Subject: drive unit for one arm of a working multirotor

We make arms and drive parts for industrial multirotors and sell them through dealers to firms that survey and spray. We need a complete propulsion unit for one arm: a 22 inch propeller, its motor, its speed controller and a navigation lamp that shows from below. We expect to sell 5,000 a year.

Each rotor must carry 2.5 kg in hover and reach 6.5 kg of thrust in short bursts. Our flight sums ask for 0.70 N m at 3,230 rpm and 1.81 N m at 5,113 rpm, from no more than 1,103 W at 48 V. The electronics must accept 24 to 63 V, 20 A continuously and 60 A for three seconds. Throttle comes as pulses, with a CAN link besides.

The unit goes on the end of a 450 mm carbon tube, 30 mm outside and 28 mm inside, which varies from 29.9 to 30.1 mm. Owners won't drill it. All leads run inside it and must reach past its far end. The propeller face must also suit the propellers our dealers stock: 8 mm pilot, and four M3 on either a 20 mm or an 18 mm circle.

With propeller and leads it should weigh no more than 500 g. For the folded aircraft's case, the body may be 80 mm wide and 85 mm high over everything. It works outdoors from -20 to +50 °C and should meet IP45.

Dealers do the repairs. They have hex keys, and no soldering iron, and must be able to change a propeller or a controller.

This is a mid-priced professional product, so cost counts, but not ahead of staying in the air. We are a metalworking shop with a small electronics line. We have no press for fibre laminates and can't make electrical steel sheets.

# The design

The full-throttle point sizes most of this unit. 1.81 N m at 5,113 rpm (535 rad/s) is 969 W at the shaft, so 1,103 W at the battery leaves 134 W for every loss. The structure sees 64 N of thrust upwards. In fast level flight the advancing blade lifts more than the retreating one, and I estimate a tilting moment of about 4 N m at the hub. That moment troubles the bearings more than the thrust does.

**Turning the blades directly**

A small fast motor with a gearbox would give the torque, but it adds gears, grease and seals in a wet place. A flat outrunner gives it directly. With a 62 mm stator, 10.4 mm long, 1.81 N m is 58 N at the air gap, or 0.03 N/mm² over its surface. A 50 mm stator of the same length would need 1.5 times that, since torque goes with the square of the diameter. With a 0.3 mm air gap, 1.55 mm of room for magnets and a 1 mm steel ring, the 62 mm stator makes a bell 67.7 mm across, which fits the 80 mm limit.

I wind it for 125 rpm/V, or 0.076 N m/A. Full speed then needs 41 V, which leaves 7 V of the 48 for the winding's resistance. The 28 poles make 14 cycles a turn, so the iron sees 1,193 Hz and wants 0.2 mm silicon steel. We can't make that, so the core is bought, as are the magnets. The propeller is bought too, in carbon: 22 x 7.8 inch, one piece, good for 5,500 rpm. Moulded nylon would be cheaper, but I estimate that blades this thin would flutter below full speed.

The propeller is screwed straight to the rotor cap, so torque goes from magnets to cap to hub and never enters the shaft. The cap has both screw circles. I use four countersunk M3 on the 18 mm circle and two cap heads on the 20 mm circle, through a 3.2 mm plate. At 0.7 N m each screw clamps with about 0.7 / (0.2 x 0.003) = 1,170 N.

The shaft carries thrust and bending. Its head lies over the cap, and a hardened retainer at its lower end pushes the thrust into the lower bearing, whose outer ring bears up against a land in the base. Two 6800 bearings sit 13.6 mm apart, so 4 N m loads each with about 290 N. Their static rating is roughly 0.7 kN, which is adequate; their life in fast flight needs a test. A wave washer preloads both. The inner rings slide on the shaft, so the bell lifts off by hand once the retainer is out.

Cap, base and shaft are turned from bar. Their seats have to be machined whatever the blank is, so at 5,000 a year a casting would save little. The base is 7075-T6 because a slim column holds the whole rotor. The cap is 6061-T6, and twelve milled vanes make it a fan. It draws air in through the 2.8 mm gap above the drum, up past the coils and out through two rows of 1.2 mm slots.

**A controller that needs no soldering iron**

The controller could sit in the fuselage, but then three heavy phase leads with switched current would run through the arm instead of two supply leads, and the transistors would lose the propeller's wash. I put it in a drum under the motor, 17.2 mm high.

Wires soldered between motor, board and battery would rule out a dealer's repair. So the motor has three rigid 3 mm pins through the drum's roof, the harness has two more, and the board plugs onto all five. The pins sit in silicone grommets, so they can shift a little to meet their sockets. Signal and lamp use small plugs on the board's underside.

The six transistors are on the board's underside, 1.7 mm from the cover's pad seat. A soft 6 W/m K pad, 2.5 mm thick, is squeezed into that gap. Under one 5 x 6 mm transistor it gives 1.7 / (6 x 30) K m/(W mm), or about 9 K/W. I estimate 12.8 W of loss at 20 A, so even if the transistors made all of it, the face of each would stand 20 K above the cover. The cover's outer face is cast into pins and ribs. Four 82 uF, 80 V capacitors lie in bays at the board's edge, held and cooled by pads above and below.

Housing and cover are die-cast in A380. A milled housing would avoid the tool, but drum, socket, bosses and board posts would take long to cut from solid. Casting asks for draft, 1 degree outside and 2 inside, and only the working faces are machined. The housing's thinnest place is the drum's rim round the cover, about 0.85 mm.

**Holding a tube nobody drills**

The socket takes 34.5 mm of tube in a 30.15 mm bore, split below by a 2.4 mm slit. To grip a 29.9 mm tube the slit closes by pi x 0.25 = 0.8 mm. One M4 screw at 1.5 N m pulls with about 1,900 N. With friction of 0.15 that holds 0.15 x 2 pi x 1,900 N x 15 mm = 27 N m of twist, less what it takes to bend the band, against 4 N m. A bolt through the tube would hold more, but the owner would have to drill. I still leave a 4.1 mm hole on each side for those who want rivets. The price of a wall only 1.4 mm thick is that I expect the metal at the root of the lugs to yield a little at the first tightening. A crack there could lose the rotor in flight, so the wall must be thickened at the lugs until a stress sum shows no yielding and a vibration test no crack.

The leads, 630 mm for power and 730 mm for signals, pass from drum to arm through a 22 x 6 mm window. Two three-way servo plugs, 7.9 x 2.6 mm, go through it, so the harness is finished on the bench.

**Putting it together**

The harness goes in first, from inside the drum. The motor drops onto its pilot and dowel and is screwed from below through the roof. The board plugs on and takes four screws, then the cover with its lens, lamp, pad and gasket closes the drum. Tube and propeller come last. For a new controller, the dealer takes out four cover screws, two plugs and four board screws, and the board pulls off.

**Against the brief**

- Hover, 2.5 kg: estimated at 2.5 kg at 3,230 rpm, with no margin; to be tested.
- Burst thrust, 6.5 kg: I estimate 6.2 kg at 5,113 rpm, so this is a likely miss by 5%. The propeller should need less than 1.81 N m there, so a little more speed may recover it; to be tested. That takes 5,113 x √(6.5 / 6.2) = 5,240 rpm, at no more than 969 / 549 = 1.77 N m. I set the firmware's speed limit there, since 63 V could otherwise drive the motor towards 7,875 rpm and the propeller is good for 5,500.
- Torque, speed and 1,103 W: the winding has the voltage for it. With a stator 10 mm long I estimate 108 W of loss in the hot winding and at least 13 W in the controller, which would leave at most 13 W of the 134 for iron and bearings. That is hardly enough. The slots have no room for thicker wire, so the stator is two sheets longer, 10.4 mm. Its winding, with 2% more wire, loses 108 x (10 / 10.4)² x 1.02 = 102 W, which leaves up to 19 W; to be tested. More length would cost speed: at 125 rpm/V, 5,240 rpm already takes 42 V, and the winding's resistance about 4 V more.
- 24 to 63 V: the parts are rated for it, with 80 V capacitors and 100 V transistors. At 24 V the motor can't pass 24 x 125 = 3,000 rpm, so it runs but won't hover a full load.
- 20 A continuous: to be tested hot. 60 A for three seconds: not shown yet. The ripple grows from 10 A at full throttle, where the battery gives 23 A, to 10 x 60 / 23 = 26 A. That is 6.5 A for each capacitor, rated for 3 A, but the rating is for steady running. If each has 0.04 ohm, it takes 6.5² x 0.04 x 3 = 5 J, which warms its 1.5 g by about 4 K, so four are enough. The transistors may not bear it: their 20 K above the cover could grow up to ninefold, less what so short a time spares them. Their heat at 60 A has to be worked out.
- Throttle pulses and CAN: wired, by the five-core lead; the firmware, with its speed limit, is still to be written and tested.
- Tube: 29.9 to 30.1 mm fits, undrilled; the grip is to be tested. Leads: met; the power leads pass the tube's end by about 160 mm.
- Propeller face: met, both circles and the 8 mm pilot.
- Mass, 500 g: my budget is 460 g with leads, but adding up the pieces gives nearer 491 g. That isn't enough to call it met: the pieces leave out the board's smaller parts, solder and varnish, which must share the last 9 g with the clamp wall and the mesh. All of these have to be added up before release, any excess taken off other pieces, and the unit weighed.
- Width 80 mm: met, 71.4 mm over the side ribs. Height 85 mm: met, 75.2 mm from lug tips to screw heads.
- IP45: the drum is sealed throughout and is to be tested. The open motor misses the 4, since a 1 mm wire enters its 1.2 mm slots. It relies on varnish against rain; whether that also withstands the water jets of the 5 isn't shown, and needs a test of the whole motor. A closed motor would lose its cooling air. So every opening must shrink to 0.9 mm, the inlets by a mesh, and the cooling be worked out anew.
- -20 to +50 °C: to be tested.
- Lamp seen from below: met, through a lens in the cover.
- Repair with hex keys: met for propeller and controller.
- Cost: not costed.

**Still open**

Not yet in the model that follows, and all needed before its release:

- Safety: clamp wall.
- Brief: smaller motor openings.

design.py (build123d, millimetres) builds the pieces and their assembly, and ends with product, the parts list, where each made piece names the folder of its shop programs. Part 1 of 2:

FILE: design.py
"""Propulsion unit for one arm of a multirotor: 62 x 10.4 outrunner, speed controller, tube clamp and 22 inch propeller."""
import functools
import math

from build123d import *


UP = (Align.CENTER, Align.CENTER, Align.MIN)
DOWN = (Align.CENTER, Align.CENTER, Align.MAX)
LEAD_IN = 0.3
M2_CLEAR, M3_CLEAR, M4_CLEAR = 2.2, 3.4, 4.5

# Housing; its origin is where the motor's axis crosses the arm's
DRUM_R, DRUM_HALF, DRAFT = 35, 8.6, 1
ROOM_R, ROOF, CORE_DRAFT = 32.2, 2, 2
RECESS_R, RECESS_DEEP = 34, 4.4
TUBE_D, TUBE_WALL, TUBE_LONG, TUBE_GRAMS = 30, 1, 450, 63  # standard 30 x 28 carbon arm tube, 29.9 to 30.1 across
SOCKET_R, SOCKET_BORE, SOCKET_MOUTH, MOUTH_ROUND = 16.5, TUBE_D + 0.15, 82.5, 0.5
SOCKET_FLOOR, THROAT = 48, 27.5
NECK_BLEND, NECK_DIP, NECK_SLOPE, NECK_END = 12, 6, 52, 47.5
BELT_HALF, BELT_PROUD, BELT_FROM, BELT_TO, BELT_RAMP = 3, 0.7, 4.5, 56, 2.5
LUG_DROP, LUG_HALF, LUG_NOSE, LUG_ROOT = 26, 8.6, 5.5, 63.8
LUG_LEAN, LUG_SLOPE, LUG_BACK = 19, 25, 3
CLAMP_Y, CLAMP_Z, CLAMP_SEAT, CLAMP_SPOT = 76, LUG_NOSE - LUG_DROP, -6.5, 8.2
SLIT, SLIT_END, SLIT_HOLE = 2.4, 51.5, 4
RIVET_Y, RIVET_D = 62.5, 4.1  # for a 4 mm blind rivet, ISO 15977
COVER_SCREW_R, BOSS_R, BOSS_DRILLED = 30, 3.7, 8.5
PILOT_D, PILOT_BORE, PILOT_HIGH, PILOT_PLAY = 20, 16, 1.2, 0.02
MOTOR_SCREW_R, ROOF_BOSS_D, ROOF_BOSS = 15, 7, 1.2
SEAL_BORE, SEAL_CORD, SEAL_POCKET, SEAL_DEEP = 3.5, 1, 5.6, 0.8
DOWEL_D, DOWEL_LONG, DOWEL_PROUD, DOWEL_AT = 2.5, 6, 2, (0, 20)
DOWEL_SLIP, DOWEL_SUNK = DOWEL_D + 0.2, DOWEL_PROUD + 0.2  # blind, so that the roof stays tight
BOARD_LEVEL, POST_D, POST_RIB, POST_DRILLED, POST_GRID = 6.5, 4.6, 3, 5.2, (37, 29)
WINDOW, WINDOW_Y, HARNESS_Z = (22, 6), 36.5, 2.3
PHASE_R, PHASE_HOLE = 24.6, 5.5
GROMMET_SQUEEZE = 0.3  # a fifth of each grommet's wall

# Cover; z = 0 is its outer face, level with the drum's rim
CAST_PLAY = 0.2
COVER_R, COVER_WALL, COVER_RIM, COLLAR_R = RECESS_R - CAST_PLAY, 1.6, 2.8, 2.5
HEAD_SPOT, HEAD_SUNK = 5.8, 1.8
SINK_R, SINK_PROUD, SLOT_FLOOR = 18.75, 2.2, 2.4
SLOT_W, SLOT_PITCH, SLOT_LENGTHS = 3.1, 4.35, (22.3, 29, 33.3, 34.4, 33.3, 29, 22.3)
CROSS_SLOTS, CROSS_PITCH = 4, 6.3
RIBS, RIB_W, RIB_HIGH, RIB_END, RIB_ROUND = 24, 1.1, 1.8, 32.8, 2.25
LAMP_Y, LAMP_SECTOR, LAMP_SECTOR_R, GUSSET_END = -24.5, 60, 31.8, 33.5
LENS, LENS_PROUD, LENS_WALL = (22.6, 10.4), 1.8, 1.2
LENS_RIB_W, LENS_RIB_DEEP, LENS_RIB_PITCH = 0.6, 0.7, 12
LENS_FLANGE, LENS_SEAT, LENS_TOP = 0.8, 1, 1.8
SINK_FLATS, THERMAL_SEAT, PAD_FENCE, PAD_PLAY = 33.2, 3.8, 0.4, 0.3
# Soft gap filler, as supplied: squeezed 0.8 under the transistors, where the sizes scatter by 0.55 at most, and 0.7 on the capacitors
PAD_T, THERMAL_PAD, PAD_CORNER, CAN_PAD, CAN_PAD_X = 2.5, (26, 23), 3.5, (10, 17), 24.2
# The gasket is squeezed by a fifth and fills 84% of its groove, between the cover's lip and the housing's recess
GASKET_IN, GASKET_OUT, GASKET_T, GASKET_BEAD, BEAD_INSET = 32.4, 33.75, 2, 0.95, 0.28
GASKET_LIP, GASKET_LIP_TOP, EYE_PLAY = 1, 4.2, 0.3

# Motor base; z = 0 is the sole of its feet
MOTOR_R = 33.85
SOLE_R, RIB_TIP_R, RIM_FLAT_R, RIM_LOW, RIM_BEVEL, RIM_TOP = 22.3, 26.5, 31.2, 2.8, 6.1, 8.1
FOOT_W, SPOKE_W, SPOKE_STEP, VENT_IN, VENT_OUT = 8, 1.4, 22.5, 18.7, 30.3
RIM_IN, DECK, VENT_DEEP = 32.6, 5.1, 5.4
PHASE_ANGLES = [270 + k * 1.5 * SPOKE_STEP for k in (-1, 0, 1)]  # in the front foot and in the floors of two inlets
PHASE_FLANGE, PHASE_SPOT, PHASE_NOSE, JOINT_SEAL = 7.4, 8.4, 0.6, 1
SHOULDER_R, SEAT_R, SHOULDER = 21.8, 21, 9.6
COLUMN_R, COLUMN_TOP, LAND_D = 11.2, 23.9, 17
WELL_OUT, WELL_FLOOR, WELL_WEB, DRAIN_OUT, DRAIN_WEB = 19.7, 8.2, 2, 17.3, 6.4
GUTTER_W, GUTTER_DEEP, GUTTER_IN, GUTTER_OUT, GUTTER_ANGLES = 3.2, 2.5, 15, 21.5, (1.5 * SPOKE_STEP, 2.5 * SPOKE_STEP)
FOOT_DRILLED, DOWEL_DRILLED, DOWEL_REAMED = 6.6, 4.6, DOWEL_D - 0.02  # blind, so that no water runs down a thread
KEY_D, KEY_LONG, KEY_ANGLE = 2.5, 6, 45
BEARING_BORE, BEARING_D, BEARING_W, BEARING_SPLIT = 10, 19, 5, 12.9  # 6800
BALL_D, BALL_PCD = 2.4, 14.5
LOWER_BEARING, UPPER_BEARING = 4.9, 18.5
# Outer rings M6, which takes 0.004 of the C3 clearance of 0.008 to 0.023, and 0.007 at -20 C; the inner rings slide on a g5 journal
BEARING_SEAT, JOURNAL_D = BEARING_D - 0.012, BEARING_BORE - 0.008
# A wave washer preloads both bearings with 26 N. The shim is picked from 0.1 to 0.6, in steps of 0.05, to set its height
WAVE_D, WAVE_BORE, WAVE_T, WAVE_FREE, WAVE_FITTED, WAVES, SHIM_T = 12.6, 10.1, 0.25, 0.6, 0.35, 3, 0.25

# Stator, 62 x 10.4 with 24 slots, and 28 poles
STATOR_R, STACK, TEETH, POLES = 31, 10.4, 24, 28
YOKE, TOOTH_W, SHOE, SHOE_W = 22.8, 2.8, 29.8, 6.4
WIRE, WIRE_PITCH, LAYER_TURNS, FIRST_TURN, EPOXY = 0.71, 0.8, 8, 23.35, 0.15  # two layers, 16 turns, half the slot in copper
AIR_GAP, MAGNET_W, RING_WALL = 0.3, 5.6, 1
RING_HIGH, RING_IN = 14.2, MOTOR_R - RING_WALL
COAT_IN, COAT_OUT = 22, 30.8  # the core's bore, seat and pole faces are bare

# Rotor cap; z = 0 is the top of the ring
CAP_TOP, CAP_FLAT_R, CAP_CONE_R, CAP_RIM = 6.8, 24, 29.5, 5.2
OUTLETS, OUTLET_W, OUTLET_R, FIN_R, VANES = (1.2, 3.2), 1.2, 30, 33, 12
VANE_W, VANE_LOW, FAN_IN, FAN_OUT, DISH_OUT, DISH_TOP = 1.6, 0.3, 13.5, 31.3, 24, 5.7
SPIGOT_IN, SPIGOT_DEEP, FINGER, GLUE_GAP, RING_PRESS = 31.5, 3.3, 1.5, 0.02, 0.07
LIP_R, HUB_RELIEF, MAGNET_SEAT = 12, 1.6, MAGNET_W + 0.1
HUB_BORE, HEAD_BORE, HEAD_SEAT = 10.5, 13, 5.8
HUB_FOOT = UPPER_BEARING + BEARING_W + WAVE_FITTED + SHIM_T - SHOULDER - STACK - SPIGOT_DEEP
FAN_TOP = OUTLETS[1] + OUTLET_W
PUTTY = 5
PROP_PILOT, PROP_PCD, HUB_PCD = 8, 20, 18  # propeller face: 8 mm pilot, 4 x M3 on 20 and on 18
PLATE_D, PLATE_T, HUB_T, HUB_D, PROP_HOLE = 31.5, 3.2, 4.3, 30, M3_CLEAR
COUNTERSINK = 6.72  # head of ISO 10642 M3

# Shaft; z = 0 is the foot of the cap's hub. It ends level with the lower bearing, so the retainer's screw loads no ball.
# Its seat in the cap is H7/x6 and bonded, since it carries the blades' bending moment, hot as well as cold
COLLAR_D, COLLAR_T, SHAFT_PRESS, PILOT_LONG, SHAFT_DRILLED = 12.5, 0.8, 0.045, 3.4, 9.5
SHAFT_LOW = UPPER_BEARING + BEARING_W + WAVE_FITTED + SHIM_T - LOWER_BEARING
RETAINER_BORE, RETAINER_T = 4.2, 2

# Blade: radius, y of the leading and trailing edge, their heights above the hub's seat, thickness, camber.
BLADE = [
    (0, 16, -16, 2.15, 2.15, 4, 0),
    (24, 15.8, -15.6, 2.15, 2.15, 4, 0),
    (32, 16.2, -14.8, 2.9, 1.4, 3.9, 0.2),
    (40, 17.6, -15.2, 4.2, -1.3, 3.7, 0.9),
    (50, 19.8, -17.8, 5.5, -4.7, 3.4, 1.6),
    (60, 22, -22.2, 6.4, -7.7, 3.2, 2.2),
    (72, 24.4, -27, 6.9, -8.6, 3, 2.7),
    (90, 27, -31.7, 7.1, -7.9, 2.8, 2.9),
    (110, 28.7, -33.2, 7.1, -6.6, 2.7, 2.8),
    (140, 29.5, -29.8, 6.7, -4.6, 2.6, 2.4),
    (180, 28.7, -20.3, 6, -2.5, 2.3, 1.8),
    (210, 27.8, -13.1, 5.5, -1.1, 2, 1.3),
    (240, 26, -6.8, 5.1, 0.3, 1.7, 1),
    (258, 23, -3.2, 5.1, 1.7, 1.5, 0.7),
    (270, 18.4, -1, 5.2, 2.9, 1.4, 0.5),
    (279.4, 10, 2, 5.3, 4.3, 1.2, 0.2),
]
ROOT_FROM, ROOT_TO, TRAILING_LAND = 24, 56, 0.4

BOARD_R, BOARD_T, LAMP_BOARD_T, BOSS_NOTCH = 31, 1.6, 1, BOSS_R + 0.6
FET, FET_COLUMNS, FET_ROWS = (5, 6, 1), (-9.5, 0, 9.5), (7.5, -0.5)
CAN_D, CAN_LONG, CAN_X, CAN_Y, CAN_PITCH, CAN_PLAY = 10, 12.5, 17.4, 5.2, 5, 0.15
CAN_LEAD, CAN_BEND, CAN_LIFT, CAN_HOLE = 0.6, 1.7, 0.35, 0.9
POWER_D, SIGNAL_D, CORE_D, PLUS_X, MINUS_X, SIGNAL_X, POWER_Y = 3.5, 3.6, 0.9, -8, -1.2, 7.3, 26.2
GH_SOCKET, GH_PLUG, SIGNAL_SOCKET, SIGNAL_NOTCH = (9.5, 4.05, 4.25), (7.5, 5.7, 2.4), (8.2, 24.3), (12.5, 21)
SERVO_PLUG = (7.9, 14, 2.6)
SH_SOCKET, SH_PLUG, LAMP_SOCKET = (4, 4.25, 2.9), (3, 5, 1.6), (-4.6, -26)
LAMP_PADS, LAMP_WIRE = ((-1.5, -3), (1.5, -3)), 0.8
POWER_PADS, SOCKET_SILL, PLUG_GRIP = ((PLUS_X, POWER_Y), (MINUS_X, POWER_Y)), 0.6, 0.02
# The board plugs onto five 3 mm pins, which float in the grommets: three of the motor and two of the harness
PIN_D, PIN_POINT, PIN_IN = 3, 0.8, 5.2
CONTACT_D, CONTACT_HIGH, CONTACT_SPIGOT, CONTACT_HOLE = 4.8, 4, 4, 4.1
PIN_COLLAR, PIN_COLLAR_T, PIN_CUP, PIN_CUP_DEEP = 4.4, 1.4, 1.8, 2.5
PIN_HEAD, PIN_HEAD_HIGH, PIN_EYE = 4.8, 3.8, 2.1
HARNESS_FLANGE, HARNESS_FACE, HARNESS_NOSE, BLOCK_FACE, BLOCK_WALL = 27, 27.5, 2, 23, 1.4
BLOCK_LOW, BLOCK_TOP = BOARD_LEVEL + BOARD_T + 0.2 - DRUM_HALF, DRUM_HALF - ROOF - ROOF_BOSS
BLOCK_X, BLOCK_W = (PLUS_X + MINUS_X) / 2, MINUS_X - PLUS_X + PIN_HEAD + 2 * BLOCK_WALL

# Heights above the tips of the lugs
ARM_Z = LUG_DROP
COVER_Z, BASE_Z = ARM_Z - DRUM_HALF, ARM_Z + DRUM_HALF
BOARD_Z = COVER_Z + BOARD_LEVEL
STATOR_Z = BASE_Z + SHOULDER
COIL_LOW = STATOR_Z - TOOTH_W / 2 - EPOXY - 2 * WIRE
CAP_Z = STATOR_Z + STACK + SPIGOT_DEEP
PROP_Z = CAP_Z + CAP_TOP
TUBE_END = SOCKET_FLOOR + TUBE_LONG
PHASE_TIP = BOARD_Z + BOARD_T + CONTACT_HIGH - PIN_IN - BASE_Z  # from the sole of the motor
POWER_TIP = BOARD_Z + BOARD_T - PIN_IN - ARM_Z - HARNESS_Z  # from the axis of the leads


def polar(r, angle):
    return r * math.cos(math.radians(angle)), r * math.sin(math.radians(angle))


def lean(height, angle):
    return height * math.tan(math.radians(angle))


def bolt_circle(r, start=0):
    return [polar(r, start + 90 * k) for k in range(4)]


COVER_SCREWS, MOTOR_SCREWS = bolt_circle(COVER_SCREW_R, 45), bolt_circle(MOTOR_SCREW_R)
PROP_PATTERN, HUB_SCREWS = bolt_circle(PROP_PCD / 2), bolt_circle(HUB_PCD / 2, 45)
PROP_SCREWS = PROP_PATTERN[::2]  # two cap heads stand in line with the blades; the four hub screws lie flush. Either set would do, and both are fitted
POSTS = [(i * POST_GRID[0] / 2, j * POST_GRID[1] / 2) for i, j in ((1, 1), (-1, 1), (-1, -1), (1, -1))]
PHASES = [polar(PHASE_R, a) for a in PHASE_ANGLES]
FETS = [(x, y) for x in FET_COLUMNS for y in FET_ROWS]
CANS = [(i, j) for i in (-1, 1) for j in (-1, 1)]
CAN_PADS = [[(i * (CAN_X - CAN_BEND), j * (CAN_Y + k * CAN_PITCH / 2)) for k in (-1, 1)] for i, j in CANS]  # plus, minus


def across_arm(y, z=0):
    """The plane square to the arm at y, facing the socket's mouth."""
    return Plane((0, y, z), x_dir=(1, 0, 0), z_dir=(0, 1, 0))


def turned(*points):
    """The solid of revolution of an outline of (radius, height)."""
    with BuildPart() as solid:
        with BuildSketch(Plane.XZ):
            Polygon(*points, align=None)
        revolve(axis=Axis.Z)
    return solid.part


def between_spokes(r_in, r_out, first, second, corner):
    """The opening between two spokes, each given as (angle, width)."""
    with BuildSketch() as opening:
        Polygon((0, 0), *(polar(3 * r_out, a) for a in (first[0], (first[0] + second[0]) / 2, second[0])), align=None)
        Circle(r_out, mode=Mode.INTERSECT)
        if r_in:
            Circle(r_in, mode=Mode.SUBTRACT)
        for angle, width in (first, second):
            Rectangle(4 * r_out, width, rotation=angle, mode=Mode.SUBTRACT)
        fillet(opening.vertices(), corner)
    return opening.sketch


# ---------------------------------------------------------------- housing and cover

@functools.cache
def housing_skin():
    """The outside of the casting, parted at z = 0."""
    with BuildPart() as skin:
        Cone(DRUM_R + lean(40, DRAFT), DRUM_R - lean(40, DRAFT), 80, rotation=(0, 0, -90))
        with BuildSketch(Plane((0, 0, 0), x_dir=(0, 0, -1), z_dir=(0, 1, 0))):
            Circle(SOCKET_R)
        extrude(amount=SOCKET_MOUTH)
        fillet([e for e in skin.edges() if e.geom_type == GeomType.BSPLINE], NECK_BLEND)
        # The drum's flat face sweeps up into the socket
        with BuildSketch(Plane.YZ):
            with BuildLine():
                dip = JernArc((DRUM_R + 0.2, DRUM_HALF), (1, 0), NECK_DIP, NECK_SLOPE)
                rise = TangentArc(dip @ 1, (NECK_END, SOCKET_R + 0.3), tangent=dip % 1)
                Polyline(rise @ 1, (100, SOCKET_R + 0.3), (100, 50), (-50, 50), (-50, DRUM_HALF), dip @ 0)
            make_face()
        extrude(amount=50, both=True, mode=Mode.SUBTRACT)
        split(bisect_by=Plane.XY)
        # Belt rib along both flanks
        out, blend = DRUM_R + BELT_PROUD, NECK_BLEND - BELT_PROUD
        meet = math.degrees(math.acos((SOCKET_R + NECK_BLEND) / (DRUM_R + NECK_BLEND)))
        start, full = (math.degrees(math.asin(y / DRUM_R)) for y in (BELT_FROM - BELT_RAMP / 2, BELT_FROM + BELT_RAMP))
        with BuildSketch():
            with BuildLine():
                round_drum = CenterArc((0, 0), out, full, meet - full)
                hollow = JernArc(round_drum @ 1, round_drum % 1, blend, -meet)
                Polyline(hollow @ 1, (SOCKET_R + BELT_PROUD, BELT_TO - BELT_RAMP), (SOCKET_R - BELT_PROUD, BELT_TO + BELT_RAMP),
                         (10, BELT_TO + BELT_RAMP), (10, 0), polar(DRUM_R - BELT_PROUD / 2, start), round_drum @ 0)
            make_face()
        belt = extrude(amount=BELT_HALF, dir=(0, 0, 1), taper=CORE_DRAFT)
        mirror(belt, about=Plane.YZ)
        mirror(about=Plane.XY)
        fillet(skin.edges().group_by(Axis.Y)[-1], MOUTH_ROUND)
        add(lug())
        with BuildSketch(Plane.XY.offset(DRUM_HALF)):
            Circle(PILOT_D / 2 - PILOT_PLAY)
            Circle(PILOT_BORE / 2, mode=Mode.SUBTRACT)
        extrude(amount=PILOT_HIGH)
    return skin.part


def lug():
    """Both clamp lugs, before the slit parts them."""
    top = -SOCKET_R * math.sin(math.radians(LUG_LEAN))
    wide, narrow = LUG_HALF + lean(LUG_DROP + top, LUG_LEAN) - 0.2, LUG_HALF - lean(1, LUG_LEAN)
    with BuildPart() as block:
        with BuildSketch(Plane.YZ):
            with BuildLine():
                nose = CenterArc((CLAMP_Y, CLAMP_Z), LUG_NOSE, 180 + LUG_SLOPE, 180 - LUG_SLOPE - LUG_BACK)
                Polyline(nose @ 1, (SOCKET_MOUTH - 0.2, top), (LUG_ROOT, top), nose @ 0)
            make_face()
        extrude(amount=SOCKET_R, both=True)
        with BuildSketch(Plane.XZ):
            Polygon((-wide, top), (-narrow, -LUG_DROP - 1), (narrow, -LUG_DROP - 1), (wide, top), align=None)
        extrude(amount=-SOCKET_MOUTH, mode=Mode.INTERSECT)
    return block.part


@functools.cache
def drum_room(stock=0):
    """The room for the controller, open below; stock stays on the faces that are machined."""
    ledge, ceiling = RECESS_DEEP - DRUM_HALF - stock, DRUM_HALF - ROOF
    with BuildPart() as room:
        low = RECESS_DEEP - DRUM_HALF - 1
        taper = lean(ceiling - low, CORE_DRAFT)
        with Locations((0, 0, low)):
            Cone(ROOM_R, ROOM_R - taper, ceiling - low, align=UP)
            with PolarLocations(COVER_SCREW_R, 4, 45):
                Cone(BOSS_R, BOSS_R + taper, ceiling - low, align=UP, mode=Mode.SUBTRACT)
        fillet([e for e in room.edges() if e.geom_type not in (GeomType.CIRCLE, GeomType.LINE)], 1.2)
        fillet(room.edges().group_by(Axis.Z)[-1], 0.6)
        add(turned((0, -DRUM_HALF), (RECESS_R - 1.2 * stock, -DRUM_HALF), (RECESS_R - 2 * stock, ledge), (0, ledge)))
        with BuildSketch(Plane.XY.offset(ceiling)):
            with Locations(*MOTOR_SCREWS, DOWEL_AT):
                Circle(ROOF_BOSS_D / 2)
            # A pad behind the harness takes the push on its pins
            with Locations((BLOCK_X, DOWEL_AT[1] + ROOF_BOSS_D / 4)):
                RectangleRounded(BLOCK_W, ROOM_R / 2, 1, align=(Align.CENTER, Align.MIN))
        extrude(amount=-ROOF_BOSS, mode=Mode.SUBTRACT)
        # The board hangs on four posts, each tied by a rib to the nearest boss
        post_end = BOARD_LEVEL + BOARD_T - DRUM_HALF
        root = POST_D / 2 + lean(ceiling - post_end, CORE_DRAFT)
        for post, boss in zip(POSTS, COVER_SCREWS):
            with Locations((*post, ceiling)):
                Cone(POST_D / 2, root, ceiling - post_end + stock, align=DOWN, mode=Mode.SUBTRACT)
            with BuildSketch(Plane.XY.offset(ceiling)):
                SlotCenterPoint((Vector(post) + Vector(boss)) / 2, boss, POST_RIB)
            extrude(amount=post_end + 1 - ceiling, taper=CORE_DRAFT, mode=Mode.SUBTRACT)
    return room.part


@functools.cache
def socket_room(stock=0):
    """The tube's bore, the throat behind it and the window for the harness."""
    with BuildPart() as room:
        with BuildSketch(across_arm(SOCKET_FLOOR)):
            Circle(SOCKET_BORE / 2 - 3.5 * stock)
        extrude(amount=SOCKET_MOUTH - SOCKET_FLOOR, taper=-1.3 if stock else 0)
        with BuildSketch(across_arm(WINDOW_Y)):
            RectangleRounded(WINDOW[0] + 4.8, 2 * (DRUM_HALF - 2), 6)
        with BuildSketch(across_arm(SOCKET_FLOOR)):
            RectangleRounded(THROAT, THROAT, THROAT / 2 - 0.2)
        loft()
        with BuildSketch(across_arm(WINDOW_Y, HARNESS_Z)):
            SlotOverall(*WINDOW)
        extrude(amount=-8, taper=DRAFT)
    return room.part


def make_housing():
    with BuildPart() as housing:
        add(housing_skin())
        add(drum_room(), mode=Mode.SUBTRACT)
        add(socket_room(), mode=Mode.SUBTRACT)
        # Lead-ins for the tube and the motor
        with Locations(across_arm(SOCKET_MOUTH)):
            Cone(SOCKET_BORE / 2, SOCKET_BORE / 2 + LEAD_IN, LEAD_IN, align=DOWN, mode=Mode.SUBTRACT)
        pilot = housing.edges().filter_by(GeomType.CIRCLE).filter_by_position(Axis.Z, DRUM_HALF + PILOT_HIGH - 0.01, DRUM_HALF + PILOT_HIGH + 0.01)
        chamfer(pilot.sort_by(SortBy.RADIUS)[-1], LEAD_IN)
        # Motor screws and phase pins through the roof; the dowel's hole is blind
        with Locations(*MOTOR_SCREWS):
            Cylinder(M3_CLEAR / 2, DRUM_HALF, align=UP, mode=Mode.SUBTRACT)
        with Locations(*[(x, y, DRUM_HALF) for x, y in MOTOR_SCREWS]):
            Hole(SEAL_POCKET / 2, SEAL_DEEP)
        with Locations(*[(x, y, DRUM_HALF) for x, y in PHASES]):
            CounterSinkHole(PHASE_HOLE / 2, PHASE_HOLE / 2 + LEAD_IN, ROOF, counter_sink_angle=90)
        with Locations((*DOWEL_AT, DRUM_HALF)):
            Hole(DOWEL_SLIP / 2, DOWEL_SUNK)
        with Locations(*[(x, y, BOARD_LEVEL + BOARD_T - DRUM_HALF) for x, y in POSTS]):
            Cylinder(1, POST_DRILLED, align=UP, mode=Mode.SUBTRACT)
        with Locations(*[(x, y, RECESS_DEEP - DRUM_HALF) for x, y in COVER_SCREWS]):
            Cylinder(1.5, BOSS_DRILLED, align=UP, mode=Mode.SUBTRACT)
        # Clamp screw and rivet holes
        with BuildSketch(Plane.YZ):
            with Locations((CLAMP_Y, CLAMP_Z)):
                Circle(2)
            with Locations((RIVET_Y, 0)):
                Circle(RIVET_D / 2)
        extrude(amount=DRUM_R, both=True, mode=Mode.SUBTRACT)
        for x, d in ((0, M4_CLEAR), (CLAMP_SEAT, CLAMP_SPOT)):
            with Locations(Plane((x, CLAMP_Y, CLAMP_Z), z_dir=(-1, 0, 0))):
                Cylinder(d / 2, SOCKET_R, align=UP, mode=Mode.SUBTRACT)
        # Slit, ending in a round hole
        with BuildSketch(Plane.XY.offset(-DRUM_HALF)):
            with Locations((0, SLIT_END)):
                Circle(SLIT_HOLE / 2)
                Rectangle(SLIT, SOCKET_MOUTH, align=(Align.CENTER, Align.MIN))
        extrude(amount=-LUG_DROP, mode=Mode.SUBTRACT)
    return housing.part


def rim_band(r_out, r_in, eye):
    """A ring along the cover's rim, with an eye at each screw."""
    with BuildSketch() as band:
        Circle(r_out)
        Circle(r_in, mode=Mode.SUBTRACT)
        with Locations(*COVER_SCREWS):
            Circle(eye)
        Circle(r_out, mode=Mode.INTERSECT)
    return band.sketch


def pad_pocket():
    with BuildSketch() as pocket:
        RectangleRounded(*(size + 2 * PAD_PLAY for size in THERMAL_PAD), PAD_CORNER + PAD_PLAY)
    return pocket.sketch


def cover_rim():
    """The plate and its rim: the gasket's land, and the lip that keeps it there, with an eye at each screw."""
    foot, high = lean(GASKET_LIP_TOP, DRAFT), GASKET_LIP_TOP - COVER_RIM
    lip, eye, top = GASKET_IN - GASKET_LIP, BOSS_R + EYE_PLAY, lean(high, DRAFT)
    with BuildPart() as rim:
        add(turned((0, 0), (COVER_R, 0), (COVER_R, GASKET_LIP_TOP), (lip, GASKET_LIP_TOP), (lip - foot, COVER_WALL), (0, COVER_WALL)))
        with Locations(*COVER_SCREWS):
            Cone(eye + GASKET_LIP + foot, eye + GASKET_LIP, GASKET_LIP_TOP, align=UP)
        add(turned((0, 0), (COVER_R, 0), (COVER_R - lean(COVER_RIM, DRAFT), COVER_RIM), (GASKET_IN, COVER_RIM), (GASKET_IN - top, GASKET_LIP_TOP),
                   (0, GASKET_LIP_TOP)), mode=Mode.INTERSECT)
        with Locations(*[(x, y, COVER_RIM) for x, y in COVER_SCREWS]):
            Cone(eye, eye + top, high, align=UP, mode=Mode.SUBTRACT)
    return rim.part


@functools.cache
def cover_casting():
    with BuildPart() as cover:
        # Radial ribs, sloping from the heat sink to the rim
        add(turned((0, 0), (0, -RIB_HIGH), (SINK_R + 0.5, -RIB_HIGH), (RIB_END, -0.5), (RIB_END, 0)))
        gap = between_spokes(0, COVER_R + 5, (0, RIB_W), (360 / RIBS, RIB_W), RIB_ROUND)
        with BuildSketch():
            with PolarLocations(0, RIBS):
                add(gap)
        extrude(amount=-SINK_PROUD, mode=Mode.SUBTRACT)
        add(cover_rim())
        Cylinder(SINK_R, SINK_PROUD, align=DOWN)
        # Inside, the heat sink has two flats that clear the capacitors
        with BuildSketch():
            Circle(SINK_R + lean(THERMAL_SEAT, CORE_DRAFT))
            Rectangle(SINK_FLATS, 2 * COVER_R, mode=Mode.INTERSECT)
        extrude(amount=THERMAL_SEAT + PAD_FENCE, taper=CORE_DRAFT)
        # Raised sector for the lamp, with its gussets
        with BuildSketch():
            Polygon((0, RIB_W), *(Vector(polar(2 * COVER_R, 270 + s * LAMP_SECTOR / 2)) + (0, RIB_W) for s in (-1, 1)), align=None)
            Circle(LAMP_SECTOR_R, mode=Mode.INTERSECT)
        extrude(amount=-SINK_PROUD)
        for k in (-1, 0, 1):
            with BuildSketch(Plane.XZ.rotated((0, 0, 270 + k * 360 / RIBS))):
                Polygon((LAMP_SECTOR_R - 0.2, 0), (LAMP_SECTOR_R - 0.2, -SINK_PROUD), (GUSSET_END, -0.6), (GUSSET_END, 0), align=None)
            extrude(amount=RIB_W / 2, both=True)
        # Collars limit the gasket's squeeze
        with Locations(*COVER_SCREWS):
            Cylinder(COLLAR_R, RECESS_DEEP, align=UP)
        # Slots and cross slots leave the cooling pins
        with BuildPart(mode=Mode.SUBTRACT):
            for k, length in enumerate(SLOT_LENGTHS):
                with BuildSketch(Plane.XY.offset(-SINK_PROUD)):
                    with Locations(((k - len(SLOT_LENGTHS) // 2) * SLOT_PITCH, 0)):
                        SlotOverall(length, SLOT_W, rotation=90)
                extrude(amount=SINK_PROUD + SLOT_FLOOR, taper=CORE_DRAFT)
            with BuildSketch(Plane.XY.offset(-SINK_PROUD)):
                with GridLocations(0, CROSS_PITCH, 1, CROSS_SLOTS):
                    Rectangle((len(SLOT_LENGTHS) - 1) * SLOT_PITCH, SLOT_W)
            extrude(amount=SINK_PROUD + SLOT_FLOOR, taper=CORE_DRAFT)
        with Locations(*[(x, y, HEAD_SUNK) for x, y in COVER_SCREWS]):
            Cylinder(HEAD_SPOT / 2, HEAD_SUNK + SINK_PROUD, align=DOWN, mode=Mode.SUBTRACT)
        # Window and seat of the lens
        for z, more in ((-SINK_PROUD, 2 * CAST_PLAY), (LENS_SEAT, 2 * (LENS_FLANGE + CAST_PLAY))):
            with BuildSketch(Plane((0, LAMP_Y, z))):
                SlotOverall(LENS[0] + more, LENS[1] + more)
            extrude(amount=BOARD_LEVEL, taper=-DRAFT, mode=Mode.SUBTRACT)
    return cover.part


def make_cover():
    with BuildPart() as cover:
        add(cover_casting())
        with BuildSketch(Plane.XY.offset(THERMAL_SEAT)):
            add(pad_pocket())
        extrude(amount=PAD_FENCE, mode=Mode.SUBTRACT)
        with Locations(*COVER_SCREWS):
            Hole(M3_CLEAR / 2)
    return cover.part


def make_lens():
    """z = 0 is the cover's outer face."""
    low, seat = -SINK_PROUD - LENS_PROUD, LENS_SEAT
    hollow = [size - 2 * LENS_WALL + 0.3 for size in LENS]
    with BuildPart() as lens:
        with BuildSketch(Plane.XY.offset(seat)):
            SlotOverall(*LENS)
        extrude(amount=low - seat, taper=DRAFT)
        fillet(lens.edges().group_by(Axis.Z)[0], LENS_WALL)
        with BuildSketch(Plane.XY.offset(seat)):
            SlotOverall(*(size + 2 * LENS_FLANGE for size in LENS))
        extrude(amount=LENS_TOP - seat)
        with BuildSketch(Plane.XY.offset(LENS_TOP)):
            SlotOverall(*hollow)
        extrude(amount=low + LENS_WALL - LENS_TOP, taper=CORE_DRAFT, mode=Mode.SUBTRACT)
        # Six small ribs show through the rim
        with BuildSketch(Plane.XY.offset(low + LENS_WALL)):
            with GridLocations(LENS_RIB_PITCH, hollow[1] - LENS_RIB_DEEP, 2, 2):
                Rectangle(LENS_RIB_W, LENS_RIB_DEEP + 0.2)
            with GridLocations(hollow[0] - LENS_RIB_DEEP, 0, 2, 1):
                Rectangle(LENS_RIB_DEEP + 0.2, LENS_RIB_W)
        extrude(amount=LENS_PROUD)
    return lens.part


def make_gasket():
    with BuildPart() as gasket:
        for inset, high in ((0, GASKET_T - GASKET_BEAD), (BEAD_INSET, GASKET_T)):
            extrude(rim_band(GASKET_OUT - inset, GASKET_IN + inset, BOSS_R - inset), high)
        with Locations(*COVER_SCREWS):
            Hole(COLLAR_R + 0.1)
    return gasket.part


def make_phase_pin():
    """z = 0 is the sole of the motor. Two ends of the winding are soldered into its cup."""
    r, tip, collar = PIN_D / 2, PHASE_TIP, (RIM_LOW - PIN_COLLAR_T) / 2
    with BuildPart() as pin:
        with BuildSketch(Plane.XZ):
            Polygon((0, tip), (r - PIN_POINT, tip), (r, tip + PIN_POINT), (r, DECK), (0, DECK), align=None)
            with Locations((0, collar)):
                Rectangle(PIN_COLLAR / 2, PIN_COLLAR_T, align=Align.MIN)
        revolve(axis=Axis.Z)
        with Locations((0, 0, DECK)):
            Hole(PIN_CUP / 2, PIN_CUP_DEEP)
    return pin.part


def make_phase_grommet():
    """Moulded over its pin. One plug sits in the motor's base and one seals in the roof; the flange is shut in between them."""
    plug = PHASE_HOLE / 2 + GROMMET_SQUEEZE
    with BuildPart() as grommet:
        with Locations((0, 0, DECK)):
            Cylinder(plug, DECK + ROOF + PHASE_NOSE, align=DOWN)
        chamfer(grommet.edges().filter_by(GeomType.CIRCLE), PHASE_NOSE)
        Cylinder(PHASE_FLANGE / 2, RIM_LOW, align=UP)
        Hole(PIN_D / 2)
        with Locations((0, 0, RIM_LOW / 2)):
            Cylinder(PIN_COLLAR / 2, PIN_COLLAR_T, mode=Mode.SUBTRACT)
    return grommet.part


def make_joint_seal():
    """A dab of silicone on the top of a phase grommet, which keeps rain off the soldered ends of the winding."""
    with BuildPart() as seal:
        Cylinder(PHASE_HOLE / 2 + GROMMET_SQUEEZE - PHASE_NOSE, JOINT_SEAL, align=UP)
        fillet(seal.edges().sort_by(Axis.Z)[-1], PHASE_NOSE)
    return seal.part


def make_power_pin():
    """z = 0 is the axis of the lead, whose bare end is soldered into the eye."""
    r, tip = PIN_D / 2, POWER_TIP
    with BuildPart() as pin:
        with BuildSketch(Plane.XZ):
            Polygon((0, tip), (r - PIN_POINT, tip), (r, tip + PIN_POINT), (r, 0), (0, 0), align=None)
            Rectangle(PIN_HEAD / 2, PIN_HEAD_HIGH, align=(Align.MIN, Align.CENTER))
        revolve(axis=Axis.Z)
        with BuildSketch(Plane.XZ):
            Circle(PIN_EYE / 2)
        extrude(amount=PIN_HEAD, both=True, mode=Mode.SUBTRACT)
    return pin.part


def make_harness_grommet():
    """In the housing's coordinates. It goes in from the drum, so a pull on the leads seats its flange; its block carries the power pins."""
    wall, nose = ROOM_R - 0.3, WINDOW_Y + HARNESS_NOSE
    side = HARNESS_Z - WINDOW[1] / 2 - GROMMET_SQUEEZE
    with BuildPart() as grommet:
        # Plug, with a barb that hooks behind the drum's wall
        with BuildSketch(across_arm(HARNESS_FACE, HARNESS_Z)):
            SlotOverall(*(size + 2 * GROMMET_SQUEEZE for size in WINDOW))
        extrude(amount=nose - HARNESS_FACE)
        chamfer(grommet.edges().group_by(Axis.Y)[-1], GROMMET_SQUEEZE + 2 * LEAD_IN)
        with BuildSketch(Plane.YZ):
            Polygon((WINDOW_Y + 0.1, side + 0.5), (WINDOW_Y + 0.1, side - 0.5), (nose - 0.8, side + 0.1), (nose - 0.8, side + 0.5), align=None)
        extrude(amount=WINDOW[0] / 4, both=True)
        Cylinder(wall, 2 * DRUM_HALF, mode=Mode.SUBTRACT)
        # Flange and block
        with BuildSketch(Plane.XY.offset(BLOCK_LOW)):
            for x, y, wide in ((0, HARNESS_FACE, HARNESS_FLANGE), (BLOCK_X, BLOCK_FACE, BLOCK_W)):
                with Locations((x, y)):
                    Rectangle(wide, ROOM_R, align=(Align.CENTER, Align.MIN))
            Circle(wall, mode=Mode.INTERSECT)
        extrude(amount=BLOCK_TOP - BLOCK_LOW)
        # T-slots for the pins, and holes for the leads
        for wide, low in ((PIN_HEAD, HARNESS_Z - PIN_HEAD_HIGH / 2), (PIN_D, BLOCK_LOW)):
            with BuildSketch(Plane.XY.offset(low)):
                for x, y in POWER_PADS:
                    SlotCenterPoint((x, BLOCK_FACE), (x, y), wide)
            extrude(amount=HARNESS_Z + PIN_HEAD_HIGH / 2 - low, mode=Mode.SUBTRACT)
        with BuildSketch(across_arm(POWER_Y, HARNESS_Z)):
            for x, d in ((PLUS_X, POWER_D), (MINUS_X, POWER_D), (SIGNAL_X, SIGNAL_D)):
                with Locations((x, 0)):
                    Circle(d / 2)
        extrude(amount=nose - POWER_Y, mode=Mode.SUBTRACT)
    return grommet.part


# ---------------------------------------------------------------- motor

def base_outside():
    """The turned outline, from the sole round the rim to the top of the column."""
    seat_top = SHOULDER + STACK
    seat = SEAT_R - GLUE_GAP
    return [(SOLE_R, 0), (RIB_TIP_R, RIM_LOW), (RIM_FLAT_R, RIM_LOW), (MOTOR_R, RIM_BEVEL), (MOTOR_R, RIM_TOP),
            (SHOULDER_R, RIM_TOP), (SHOULDER_R, SHOULDER), (seat, SHOULDER), (seat, seat_top - LEAD_IN), (seat - LEAD_IN, seat_top),
            (COLUMN_R, seat_top), (COLUMN_R, COLUMN_TOP - LEAD_IN), (COLUMN_R - LEAD_IN, COLUMN_TOP)]


def base_bore():
    """From the top down: two bearing seats with a land between them, and the bore for the housing's pilot."""
    seat, land, pilot, under = BEARING_SEAT / 2, LAND_D / 2, PILOT_D / 2, LOWER_BEARING + BEARING_W
    return [(seat + LEAD_IN, COLUMN_TOP), (seat, COLUMN_TOP - LEAD_IN), (seat, UPPER_BEARING), (land, UPPER_BEARING), (land, under),
            (seat, under), (seat, LOWER_BEARING), (pilot, LOWER_BEARING - 1), (pilot, LEAD_IN), (pilot + LEAD_IN, 0)]


def base_vents():
    """The four air inlets between one foot and the next."""
    spokes = [(k * SPOKE_STEP, SPOKE_W if k % 4 else FOOT_W) for k in range(5)]
    return [between_spokes(0, VENT_OUT, a, b, 1.7) if FOOT_W in (a[1], b[1]) else between_spokes(VENT_IN, VENT_OUT, a, b, 2.5)
            for a, b in zip(spokes, spokes[1:])]


def vent_depth(quarter, k):
    """An inlet that carries a phase pin keeps its floor."""
    return RIM_LOW if 90 * quarter + (k + 0.5) * SPOKE_STEP in PHASE_ANGLES else VENT_DEEP


def base_well():
    """One of four pockets between the column and the stator's seat."""
    return between_spokes(COLUMN_R + 0.2, WELL_OUT, (KEY_ANGLE, WELL_WEB), (KEY_ANGLE + 90, WELL_WEB), 3.3)


def base_drain():
    """One of four openings under the wells; two gutters in the sole lead from each to the air inlets."""
    return between_spokes(COLUMN_R + 0.4, DRAIN_OUT, (0, DRAIN_WEB), (90, DRAIN_WEB), 2.5)


def make_motor_base():
    with BuildPart() as base:
        with BuildSketch(Plane.XZ):
            Polygon(*base_outside(), *base_bore(), align=None)
            Polygon((SHOULDER_R, DECK), (RIM_IN - 1, DECK), (RIM_IN - 1, RIM_BEVEL), (RIM_IN, RIM_BEVEL), (RIM_IN, RIM_TOP), (SHOULDER_R, RIM_TOP),
                    align=None, mode=Mode.SUBTRACT)
        revolve(axis=Axis.Z)
        for k, vent in enumerate(base_vents()):
            for quarter in range(4):
                with BuildSketch():
                    add(vent, rotation=90 * quarter)
                extrude(amount=vent_depth(quarter, k), mode=Mode.SUBTRACT)
        for opening, z, deep in ((base_drain(), 0, WELL_FLOOR + 0.2), (base_well(), WELL_FLOOR, COLUMN_TOP)):
            with BuildSketch(Plane.XY.offset(z)):
                with PolarLocations(0, 4):
                    add(opening)
            extrude(amount=deep, mode=Mode.SUBTRACT)
        with BuildSketch():
            for angle in GUTTER_ANGLES:
                with PolarLocations((GUTTER_IN + GUTTER_OUT) / 2, 4, angle):
                    SlotCenterToCenter(GUTTER_OUT - GUTTER_IN, GUTTER_W)
        extrude(amount=GUTTER_DEEP, mode=Mode.SUBTRACT)
        # Seats for the phase grommets
        with Locations(PHASES[1]):
            Hole(PHASE_SPOT / 2, RIM_LOW)
        with Locations(*PHASES):
            Hole(PHASE_HOLE / 2, VENT_DEEP)
        with Locations(*[(x, y, RIM_LOW) for x, y in PHASES]):
            Cone(PHASE_HOLE / 2 + LEAD_IN, PHASE_HOLE / 2, LEAD_IN, align=UP, mode=Mode.SUBTRACT)
        with Locations(*MOTOR_SCREWS):
            Hole(1.5, FOOT_DRILLED)
        with Locations(DOWEL_AT):
            Hole(DOWEL_REAMED / 2, DOWEL_DRILLED)
        with Locations((*polar(SEAT_R, KEY_ANGLE), SHOULDER + STACK)):
            Hole(KEY_D / 2 + GLUE_GAP, KEY_LONG)
    return base.part


def stator_slot(coat=0):
    """Corners of the slot between the tooth on +x and the next, running out past the rim."""
    flank = [(STATOR_R + 0.1, SHOE_W / 2 + coat), (SHOE - coat, SHOE_W / 2 + coat), (SHOE - coat, TOOTH_W / 2 + coat), (YOKE + coat / 2, TOOTH_W / 2 + coat)]
    return [*(tuple(Vector(x, -y).rotate(Axis.Z, 360 / TEETH))[:2] for x, y in flank), *flank[::-1]]


def make_stator_core():
    """Fifty-two interlocked sheets as one block, with the epoxy coat that insulates its slots and both ends."""
    with BuildPart() as core:
        for r_in, r_out, coat in ((SEAT_R, STATOR_R, 0), (COAT_IN, COAT_OUT, EPOXY)):
            with BuildSketch(Plane.XY.offset(-coat)):
                Circle(r_out)
                Circle(r_in, mode=Mode.SUBTRACT)
                with PolarLocations(0, TEETH):
                    Polygon(*stator_slot(coat), align=None, mode=Mode.SUBTRACT)
            extrude(amount=STACK + 2 * coat)
        with Locations(polar(SEAT_R, KEY_ANGLE)):
            Hole(KEY_D / 2 + GLUE_GAP)
    return core.part


def make_coil():
    """Two layers of wire round the tooth on +x."""
    with BuildPart() as turn:
        with BuildSketch(Plane.YZ):
            SlotCenterToCenter(STACK, TOOTH_W + 2 * EPOXY + 4 * WIRE, rotation=90)
        extrude(amount=WIRE_PITCH / 2, both=True)
        chamfer(turn.edges().filter_by(Axis.X, reverse=True), WIRE / 3)
        with BuildSketch(Plane.YZ):
            Rectangle(*(size + 2 * (EPOXY + GLUE_GAP) for size in (TOOTH_W, STACK)))
        extrude(amount=WIRE_PITCH, both=True, mode=Mode.SUBTRACT)
    with BuildPart() as coil:
        with Locations(*[(FIRST_TURN + k * WIRE_PITCH, 0, STACK / 2) for k in range(LAYER_TURNS)]):
            add(turn.part)
    return coil.part


def make_magnet():
    with BuildPart() as magnet:
        with BuildSketch():
            Circle(RING_IN - GLUE_GAP)
            Circle(STATOR_R + AIR_GAP, mode=Mode.SUBTRACT)
            Rectangle(MOTOR_R, MAGNET_W, align=(Align.MIN, Align.CENTER), mode=Mode.INTERSECT)
        extrude(amount=STACK)
    return magnet.part


def make_rotor_ring():
    with BuildPart() as ring:
        Cylinder(MOTOR_R, RING_HIGH, align=DOWN)
        Hole(RING_IN)
        chamfer(ring.edges().group_by(Axis.Z)[-1].sort_by(SortBy.RADIUS)[0], LEAD_IN)
    return ring.part


def cap_inside():
    """From the tips of the fingers in to the shaft's bore, and up to the seat of its head."""
    bore = HUB_BORE / 2
    return [(SPIGOT_IN, -SPIGOT_DEEP - FINGER), (SPIGOT_IN, VANE_LOW - SPIGOT_IN + OUTLET_R), (OUTLET_R, VANE_LOW), (LIP_R, VANE_LOW),
            (LIP_R, HUB_FOOT), (bore, HUB_FOOT), (bore, HEAD_SEAT - LEAD_IN), (bore + LEAD_IN, HEAD_SEAT), (HEAD_BORE / 2, HEAD_SEAT), (HEAD_BORE / 2, CAP_TOP)]


def cap_outside():
    """From the propeller's seat over the rim down to the spigot."""
    spigot = RING_IN + RING_PRESS / 2
    return [(CAP_FLAT_R, CAP_TOP), (CAP_CONE_R, CAP_RIM), (MOTOR_R, CAP_RIM), (MOTOR_R, 0), (spigot, 0),
            (spigot, -SPIGOT_DEEP - FINGER + LEAD_IN), (spigot - LEAD_IN, -SPIGOT_DEEP - FINGER)]


def fan_cell(r_out):
    """The air passage between two vanes."""
    return between_spokes(FAN_IN, r_out, (-180 / VANES, VANE_W), (180 / VANES, VANE_W), 2.5)

def make_rotor_cap():
    with BuildPart() as cap:
        with BuildSketch(Plane.XZ):
            Polygon(*(cap_inside() + cap_outside())[::-1], align=None)
            # Two tiers of outlets, with a fin set back between them
            with Locations(*[(OUTLET_R, z) for z in OUTLETS], (FIN_R, sum(OUTLETS) / 2)):
                Rectangle(MOTOR_R, OUTLET_W, align=Align.MIN, mode=Mode.SUBTRACT)
            # A relief over the column leaves a foot for the shim and the wave washer
            with Locations((COLLAR_D / 2, 0)):
                Rectangle(LIP_R - COLLAR_D / 2, HUB_RELIEF, align=Align.MIN, mode=Mode.SUBTRACT)
        revolve(axis=Axis.Z)
        for r_out, top in ((FAN_OUT, FAN_TOP), (DISH_OUT, DISH_TOP)):
            cell = fan_cell(r_out)
            with BuildSketch(Plane.XY.offset(top)):
                with PolarLocations(0, VANES):
                    add(cell)
            extrude(amount=-top - SPIGOT_DEEP, mode=Mode.SUBTRACT)
        # Fingers space the magnets and take their torque
        with BuildSketch(Plane.XY.offset(-SPIGOT_DEEP)):
            with PolarLocations(RING_IN, POLES):
                Rectangle(6, MAGNET_SEAT)
        extrude(amount=-FINGER, mode=Mode.SUBTRACT)
        with Locations(*PROP_PATTERN, *HUB_SCREWS):
            Hole(1.5)
    return cap.part


def make_balance_putty():
    """A dab in the dish of one fan cell, against the step that takes its centrifugal pull. Its place and size differ from bell to bell."""
    with BuildPart() as putty:
        with BuildSketch(Plane.XY.offset(FAN_TOP)):
            with Locations((DISH_OUT, 0)):
                SlotOverall(2 * PUTTY, PUTTY)
            Circle(DISH_OUT, mode=Mode.INTERSECT)
        extrude(amount=DISH_TOP - FAN_TOP)
    return putty.part


def shaft_outline(stock=0):
    """From the lower end to the tip of the pilot; stock stays on the two ground seats. The head lies over the cap and takes the lift."""
    journal, seat, pilot = JOURNAL_D / 2 + stock, (HUB_BORE + SHAFT_PRESS) / 2 + stock, PROP_PILOT / 2 - PILOT_PLAY
    head, tip = HEAD_SEAT - HUB_FOOT, CAP_TOP - HUB_FOOT + PILOT_LONG
    return [(journal - LEAD_IN - stock, -SHAFT_LOW), (journal, LEAD_IN + stock - SHAFT_LOW), (journal, stock), (seat, LEAD_IN + stock),
            (seat, head), (COLLAR_D / 2, head), (COLLAR_D / 2, head + COLLAR_T), (pilot, head + COLLAR_T), (pilot, tip - LEAD_IN), (pilot - LEAD_IN, tip)]


def make_shaft():
    outline = shaft_outline()
    with BuildPart() as shaft:
        with BuildSketch(Plane.XZ):
            Polygon((0, outline[0][1]), *outline, (0, outline[-1][1]), align=None)
        revolve(axis=Axis.Z)
        with Locations((0, 0, -SHAFT_LOW)):
            Hole(2, SHAFT_DRILLED)
    return shaft.part


def make_sleeve(outside, bore, long):
    with BuildPart() as sleeve:
        Cylinder(outside / 2, long, align=UP)
        Hole(bore / 2)
    return sleeve.part


def make_preload_washer():
    """At its free height, about its middle plane."""
    rise, steps = (WAVE_FREE - WAVE_T) / 2, 8
    sections = [Plane(origin=(*polar((WAVE_D + WAVE_BORE) / 4, a), rise * math.cos(math.radians(WAVES * a))), x_dir=(*polar(1, a), 0), z_dir=(*polar(1, a + 90), 0))
                for a in (360 / WAVES * k / steps for k in range(steps + 1))]
    with BuildPart() as wave:
        for section in sections:
            with BuildSketch(section):
                Rectangle((WAVE_D - WAVE_BORE) / 2, WAVE_T)
        loft()
    with BuildPart() as washer:
        with PolarLocations(0, WAVES):
            add(wave.part)
    return washer.part


def make_retainer():
    return make_sleeve(COLLAR_D, RETAINER_BORE, RETAINER_T)


# ---------------------------------------------------------------- propeller

def blade_row(r):
    """The blade's sizes at radius r, on a smooth curve through the table."""
    rates = [[(v - u) / (b[0] - a[0]) for u, v in zip(a, b)] for a, b in zip(BLADE, BLADE[1:])]
    slopes = [[0] * len(BLADE[0]), *([2 * p * q / (p + q) if p * q > 0 else 0 for p, q in zip(a, b)] for a, b in zip(rates, rates[1:])), rates[-1]]
    k = max(i for i in range(len(rates)) if BLADE[i][0] <= r)
    h = BLADE[k + 1][0] - BLADE[k][0]
    t = (r - BLADE[k][0]) / h
    return [(1 + 2 * t) * (1 - t) ** 2 * a + t * (1 - t) ** 2 * h * p + t * t * (3 - 2 * t) * b + t * t * (t - 1) * h * q
            for a, b, p, q in zip(BLADE[k], BLADE[k + 1], slopes[k], slopes[k + 1])][1:]


def blade_point(r, s, side=0):
    """The point at a share s of the chord: on the back (side 1), the face (-1) or the camber line (0)."""
    y_lead, y_trail, z_lead, z_trail, thick, camber = blade_row(r)
    share = min(max((r - ROOT_FROM) / (ROOT_TO - ROOT_FROM), 0), 1)
    share = share * share * (3 - 2 * share)
    aerofoil = (thick - TRAILING_LAND / 2) * 1.3 * math.sqrt(s) * (1 - s) + s * TRAILING_LAND / 2
    root = (thick - TRAILING_LAND) / 2 * math.sqrt(1 - (2 * s - 1) ** 4) + bool(s) * TRAILING_LAND / 2
    half = share * aerofoil + (1 - share) * root
    return Vector(r, y_lead + s * (y_trail - y_lead), z_lead + s * (z_trail - z_lead) + 4 * camber * s * (1 - s) + side * half)


BLADE_STATIONS = [*range(0, 80, 8), *range(80, 250, 12), 257, 264, 270, 275, BLADE[-1][0]]
CHORD_SHARES = [(1 - math.cos(math.pi * k / 10)) / 2 for k in range(11)]


@functools.cache
def blade():
    """One blade, from the axis to the tip on +x; it leads toward +y."""
    sections = []
    for r in BLADE_STATIONS:
        points = [*(blade_point(r, s, 1) for s in CHORD_SHARES[::-1]), *(blade_point(r, s, -1) for s in CHORD_SHARES[1:])]
        sections.append(Face(Wire([Edge.make_spline(points, parameters=list(range(len(points)))), Edge.make_line(points[-1], points[0])])))
    with BuildPart() as solid:
        loft(sections)
    return solid.part


def make_propeller():
    """Carbon skins, with plies at 45 degrees against twist, on foam cores and a solid laminate hub; sold balanced."""
    with BuildPart() as propeller:
        with PolarLocations(0, 2):
            add(blade())
        Cylinder(HUB_D / 2, HUB_T, align=UP)
        Hole(PROP_PILOT / 2)
        with Locations(*PROP_SCREWS, *HUB_SCREWS):
            Hole(PROP_HOLE / 2)
    return propeller.part


def make_pressure_plate():
    with BuildPart() as plate:
        Cylinder(PLATE_D / 2, PLATE_T, align=UP)
        chamfer(plate.edges().sort_by(Axis.Z)[-1], LEAD_IN)
        Hole(PROP_PILOT / 2)
        with Locations(*PROP_SCREWS):
            Hole(PROP_HOLE / 2)
        with Locations(*[(x, y, PLATE_T) for x, y in HUB_SCREWS]):
            CounterSinkHole(PROP_HOLE / 2, COUNTERSINK / 2, counter_sink_angle=90)
    return plate.part


# ---------------------------------------------------------------- electronics

def board_outline():
    """Round, with notches for the housing's bosses and the signal cores, and a bay for each pair of capacitors."""
    with BuildSketch() as outline:
        Circle(BOARD_R)
        with Locations(*COVER_SCREWS):
            Circle(BOSS_NOTCH, mode=Mode.SUBTRACT)
        with Locations(SIGNAL_NOTCH):
            RectangleRounded(BOARD_R, BOARD_R, 1, align=Align.MIN, mode=Mode.SUBTRACT)
        with PolarLocations(CAN_X + CAN_LONG, 2):
            RectangleRounded(2 * (CAN_LONG + CAN_PLAY), 2 * (CAN_Y + CAN_PLAY) + CAN_D, 0.8, mode=Mode.SUBTRACT)
    return outline.sketch


def make_controller_board():
    with BuildPart() as board:
        extrude(board_outline(), BOARD_T)
        for places, d in ((POSTS, M2_CLEAR), ([*PHASES, *POWER_PADS], CONTACT_HOLE), (sum(CAN_PADS, []), CAN_HOLE)):
            with Locations(*places):
                Hole(d / 2)
    return board.part


def lamp_outline():
    with BuildSketch() as outline:
        SlotOverall(*(size + 2 * LENS_FLANGE for size in LENS))
    return outline.sketch


def make_lamp_board():
    with BuildPart() as board:
        extrude(lamp_outline(), LAMP_BOARD_T)
        with Locations(*LAMP_PADS):
            Hole(LAMP_WIRE / 2)
    return board.part


# ---------------------------------------------------------------- bought parts

def make_screw(d, long, head_d, head_high, key, button=False):
    with BuildPart() as screw:
        with BuildSketch(Plane.XZ):
            with BuildLine():
                edge = (head_d / 2, head_high * (0.15 if button else 0.9))
                crown = (head_d * (0.24 if button else 0.45), head_high)
                Polyline(crown, (0, head_high), (0, -long), (0.38 * d, -long), (d / 2, 0.12 * d - long), (d / 2, 0), (head_d / 2, 0), edge)
                RadiusArc(edge, crown, -head_d / 2)
            make_face()
        revolve(axis=Axis.Z)
        with BuildSketch(Plane.XY.offset(head_high)):
            RegularPolygon(key / 2, 6, major_radius=False)
        extrude(amount=-0.55 * head_high, mode=Mode.SUBTRACT)
    return screw.part


def make_countersunk_screw(d, long, head_d, key):
    with BuildPart() as screw:
        add(turned((0, 0), (0, -long), (0.38 * d, -long), (d / 2, 0.12 * d - long), (d / 2, (d - head_d) / 2), (head_d / 2, 0)))
        with BuildSketch():
            RegularPolygon(key / 2, 6, major_radius=False)
        extrude(amount=-0.55 * key, mode=Mode.SUBTRACT)
    return screw.part


def make_bearing_ring(inner):
    """The inner ring with its raceway, or the outer ring with balls and seals."""
    with BuildPart() as ring:
        add(make_sleeve(BEARING_SPLIT, BEARING_BORE, BEARING_W) if inner else make_sleeve(BEARING_D, BEARING_SPLIT + 0.1, BEARING_W))
        with Locations((0, 0, BEARING_W / 2)):
            Torus(BALL_PCD / 2, BALL_D / 2 + 0.05 * inner, mode=Mode.SUBTRACT if inner else Mode.ADD)
    return ring.part


def make_dowel(d, long):
    with BuildPart() as dowel:
        Cylinder(d / 2, long, align=UP)
        chamfer(dowel.edges().filter_by(GeomType.CIRCLE), d / 10)
    return dowel.part


def make_o_ring():
    with BuildPart() as ring:
        Torus((SEAL_BORE + SEAL_CORD) / 2, SEAL_CORD / 2)
    return ring.part


def make_block(size):
    with BuildPart() as block:
        Box(*size, align=UP)
    return block.part


def make_pad(size, corner):
    with BuildPart() as pad:
        with BuildSketch():
            RectangleRounded(*size, corner)
        extrude(amount=PAD_T)
    return pad.part


def make_capacitor():
    """Lying along +x, its leads bent down through the board."""
    with BuildPart() as can:
        with BuildSketch(Plane.YZ):
            Circle(CAN_D / 2)
        extrude(amount=CAN_LONG)
        fillet(can.edges().filter_by(GeomType.CIRCLE), 0.6)
        with BuildSketch(Plane.YZ):
            with GridLocations(CAN_PITCH, 0, 2, 1):
                Circle(CAN_LEAD / 2 - 0.02)
        extrude(amount=-CAN_BEND)
        with BuildSketch(Plane.XY.offset(CAN_LEAD / 2)):
            with Locations((-CAN_BEND, 0)):
                with GridLocations(0, CAN_PITCH, 1, 2):
                    Circle(CAN_LEAD / 2)
        extrude(amount=-CAN_LEAD - CAN_LIFT - BOARD_T)
    return can.part


def make_contact_socket():
    """It stands on z = 0, its spigot in the board, and takes a pin from either end."""
    with BuildPart() as contact:
        Cylinder(CONTACT_D / 2, CONTACT_HIGH, align=UP)
        Cylinder(CONTACT_SPIGOT / 2, BOARD_T, align=DOWN)
        Hole((PIN_D - PLUG_GRIP) / 2)
        chamfer(contact.edges().filter_by(GeomType.CIRCLE).group_by(SortBy.RADIUS)[0], LEAD_IN)
    return contact.part


def make_socket(size, plug):
    """JST GH or SH, side entry; its mouth is at y = 0."""
    with BuildPart() as socket:
        Box(*size, align=(Align.CENTER, Align.MAX, Align.MIN))
        with Locations((0, 0, SOCKET_SILL)):
            Box(plug[0] - 2 * PLUG_GRIP, *plug[1:], align=UP, mode=Mode.SUBTRACT)
    return socket.part


def make_servo_plug():
    """JR, three ways at 2.54, keyed by two bevels."""
    with BuildPart() as plug:
        Box(*SERVO_PLUG, align=(Align.CENTER, Align.MIN, Align.CENTER))
        chamfer(plug.edges().filter_by(Axis.Y).group_by(Axis.Z)[-1], 0.6)
        with BuildSketch(across_arm(SERVO_PLUG[1])):
            with GridLocations(2.54, 0, 3, 1):
                Rectangle(1, 1)
        extrude(amount=-7, mode=Mode.SUBTRACT)
    return plug.part


def harness_lead(x, y_start, y_end):
    """Through the grommet and along the inside of the arm."""
    return [["mount", [x, y, ARM_Z + HARNESS_Z], [0, 1, 0]] for y in (y_start, WINDOW_Y, SOCKET_MOUTH, y_end)]


def signal_cores():
    """Five cores side by side, from the end of their jacket round the board's edge to the plug."""
    x, y = SIGNAL_SOCKET[0] + GH_PLUG[1] / 2, SIGNAL_SOCKET[1]
    high, low = ARM_Z + HARNESS_Z, BOARD_Z - SOCKET_SILL - GH_PLUG[2] / 2
    return [["mount", [SIGNAL_X, HARNESS_FACE, high], [0, -1, 0]], ["mount", [x, y, high], [1, 0, 0]],
            ["mount", [x + (high - low) / 2, y, (high + low) / 2], [0, 0, -1]], ["mount", [x, y, low], [-1, 0, 0]]]


def phase_wires(k, pins, teeth):
    """One phase of the delta, under the stack: from a pin to its first coil, on through all eight, and from the last to the next pin."""
    r = FIRST_TURN + (LAYER_TURNS - 1 - k) * WIRE_PITCH
    way = math.copysign(1, teeth[1] - teeth[0])
    angles = [tooth * 360 / TEETH for tooth in range(teeth[0], teeth[1] + int(way), int(way))]
    ring = [["mount", [*polar(r, a), COIL_LOW - WIRE / 2], [*polar(1, a + 90 * way), 0]] for a in angles]
    tails = [(Vector(*polar(PHASE_R, a), BASE_Z + DECK + WIRE / 2), Vector(end[1])) for a, end in zip(pins, (ring[0], ring[-1]))]
    return [ring, *([["mount", list(at), list((coil - pin).normalized())] for at in (pin, coil)] for pin, coil in tails)]
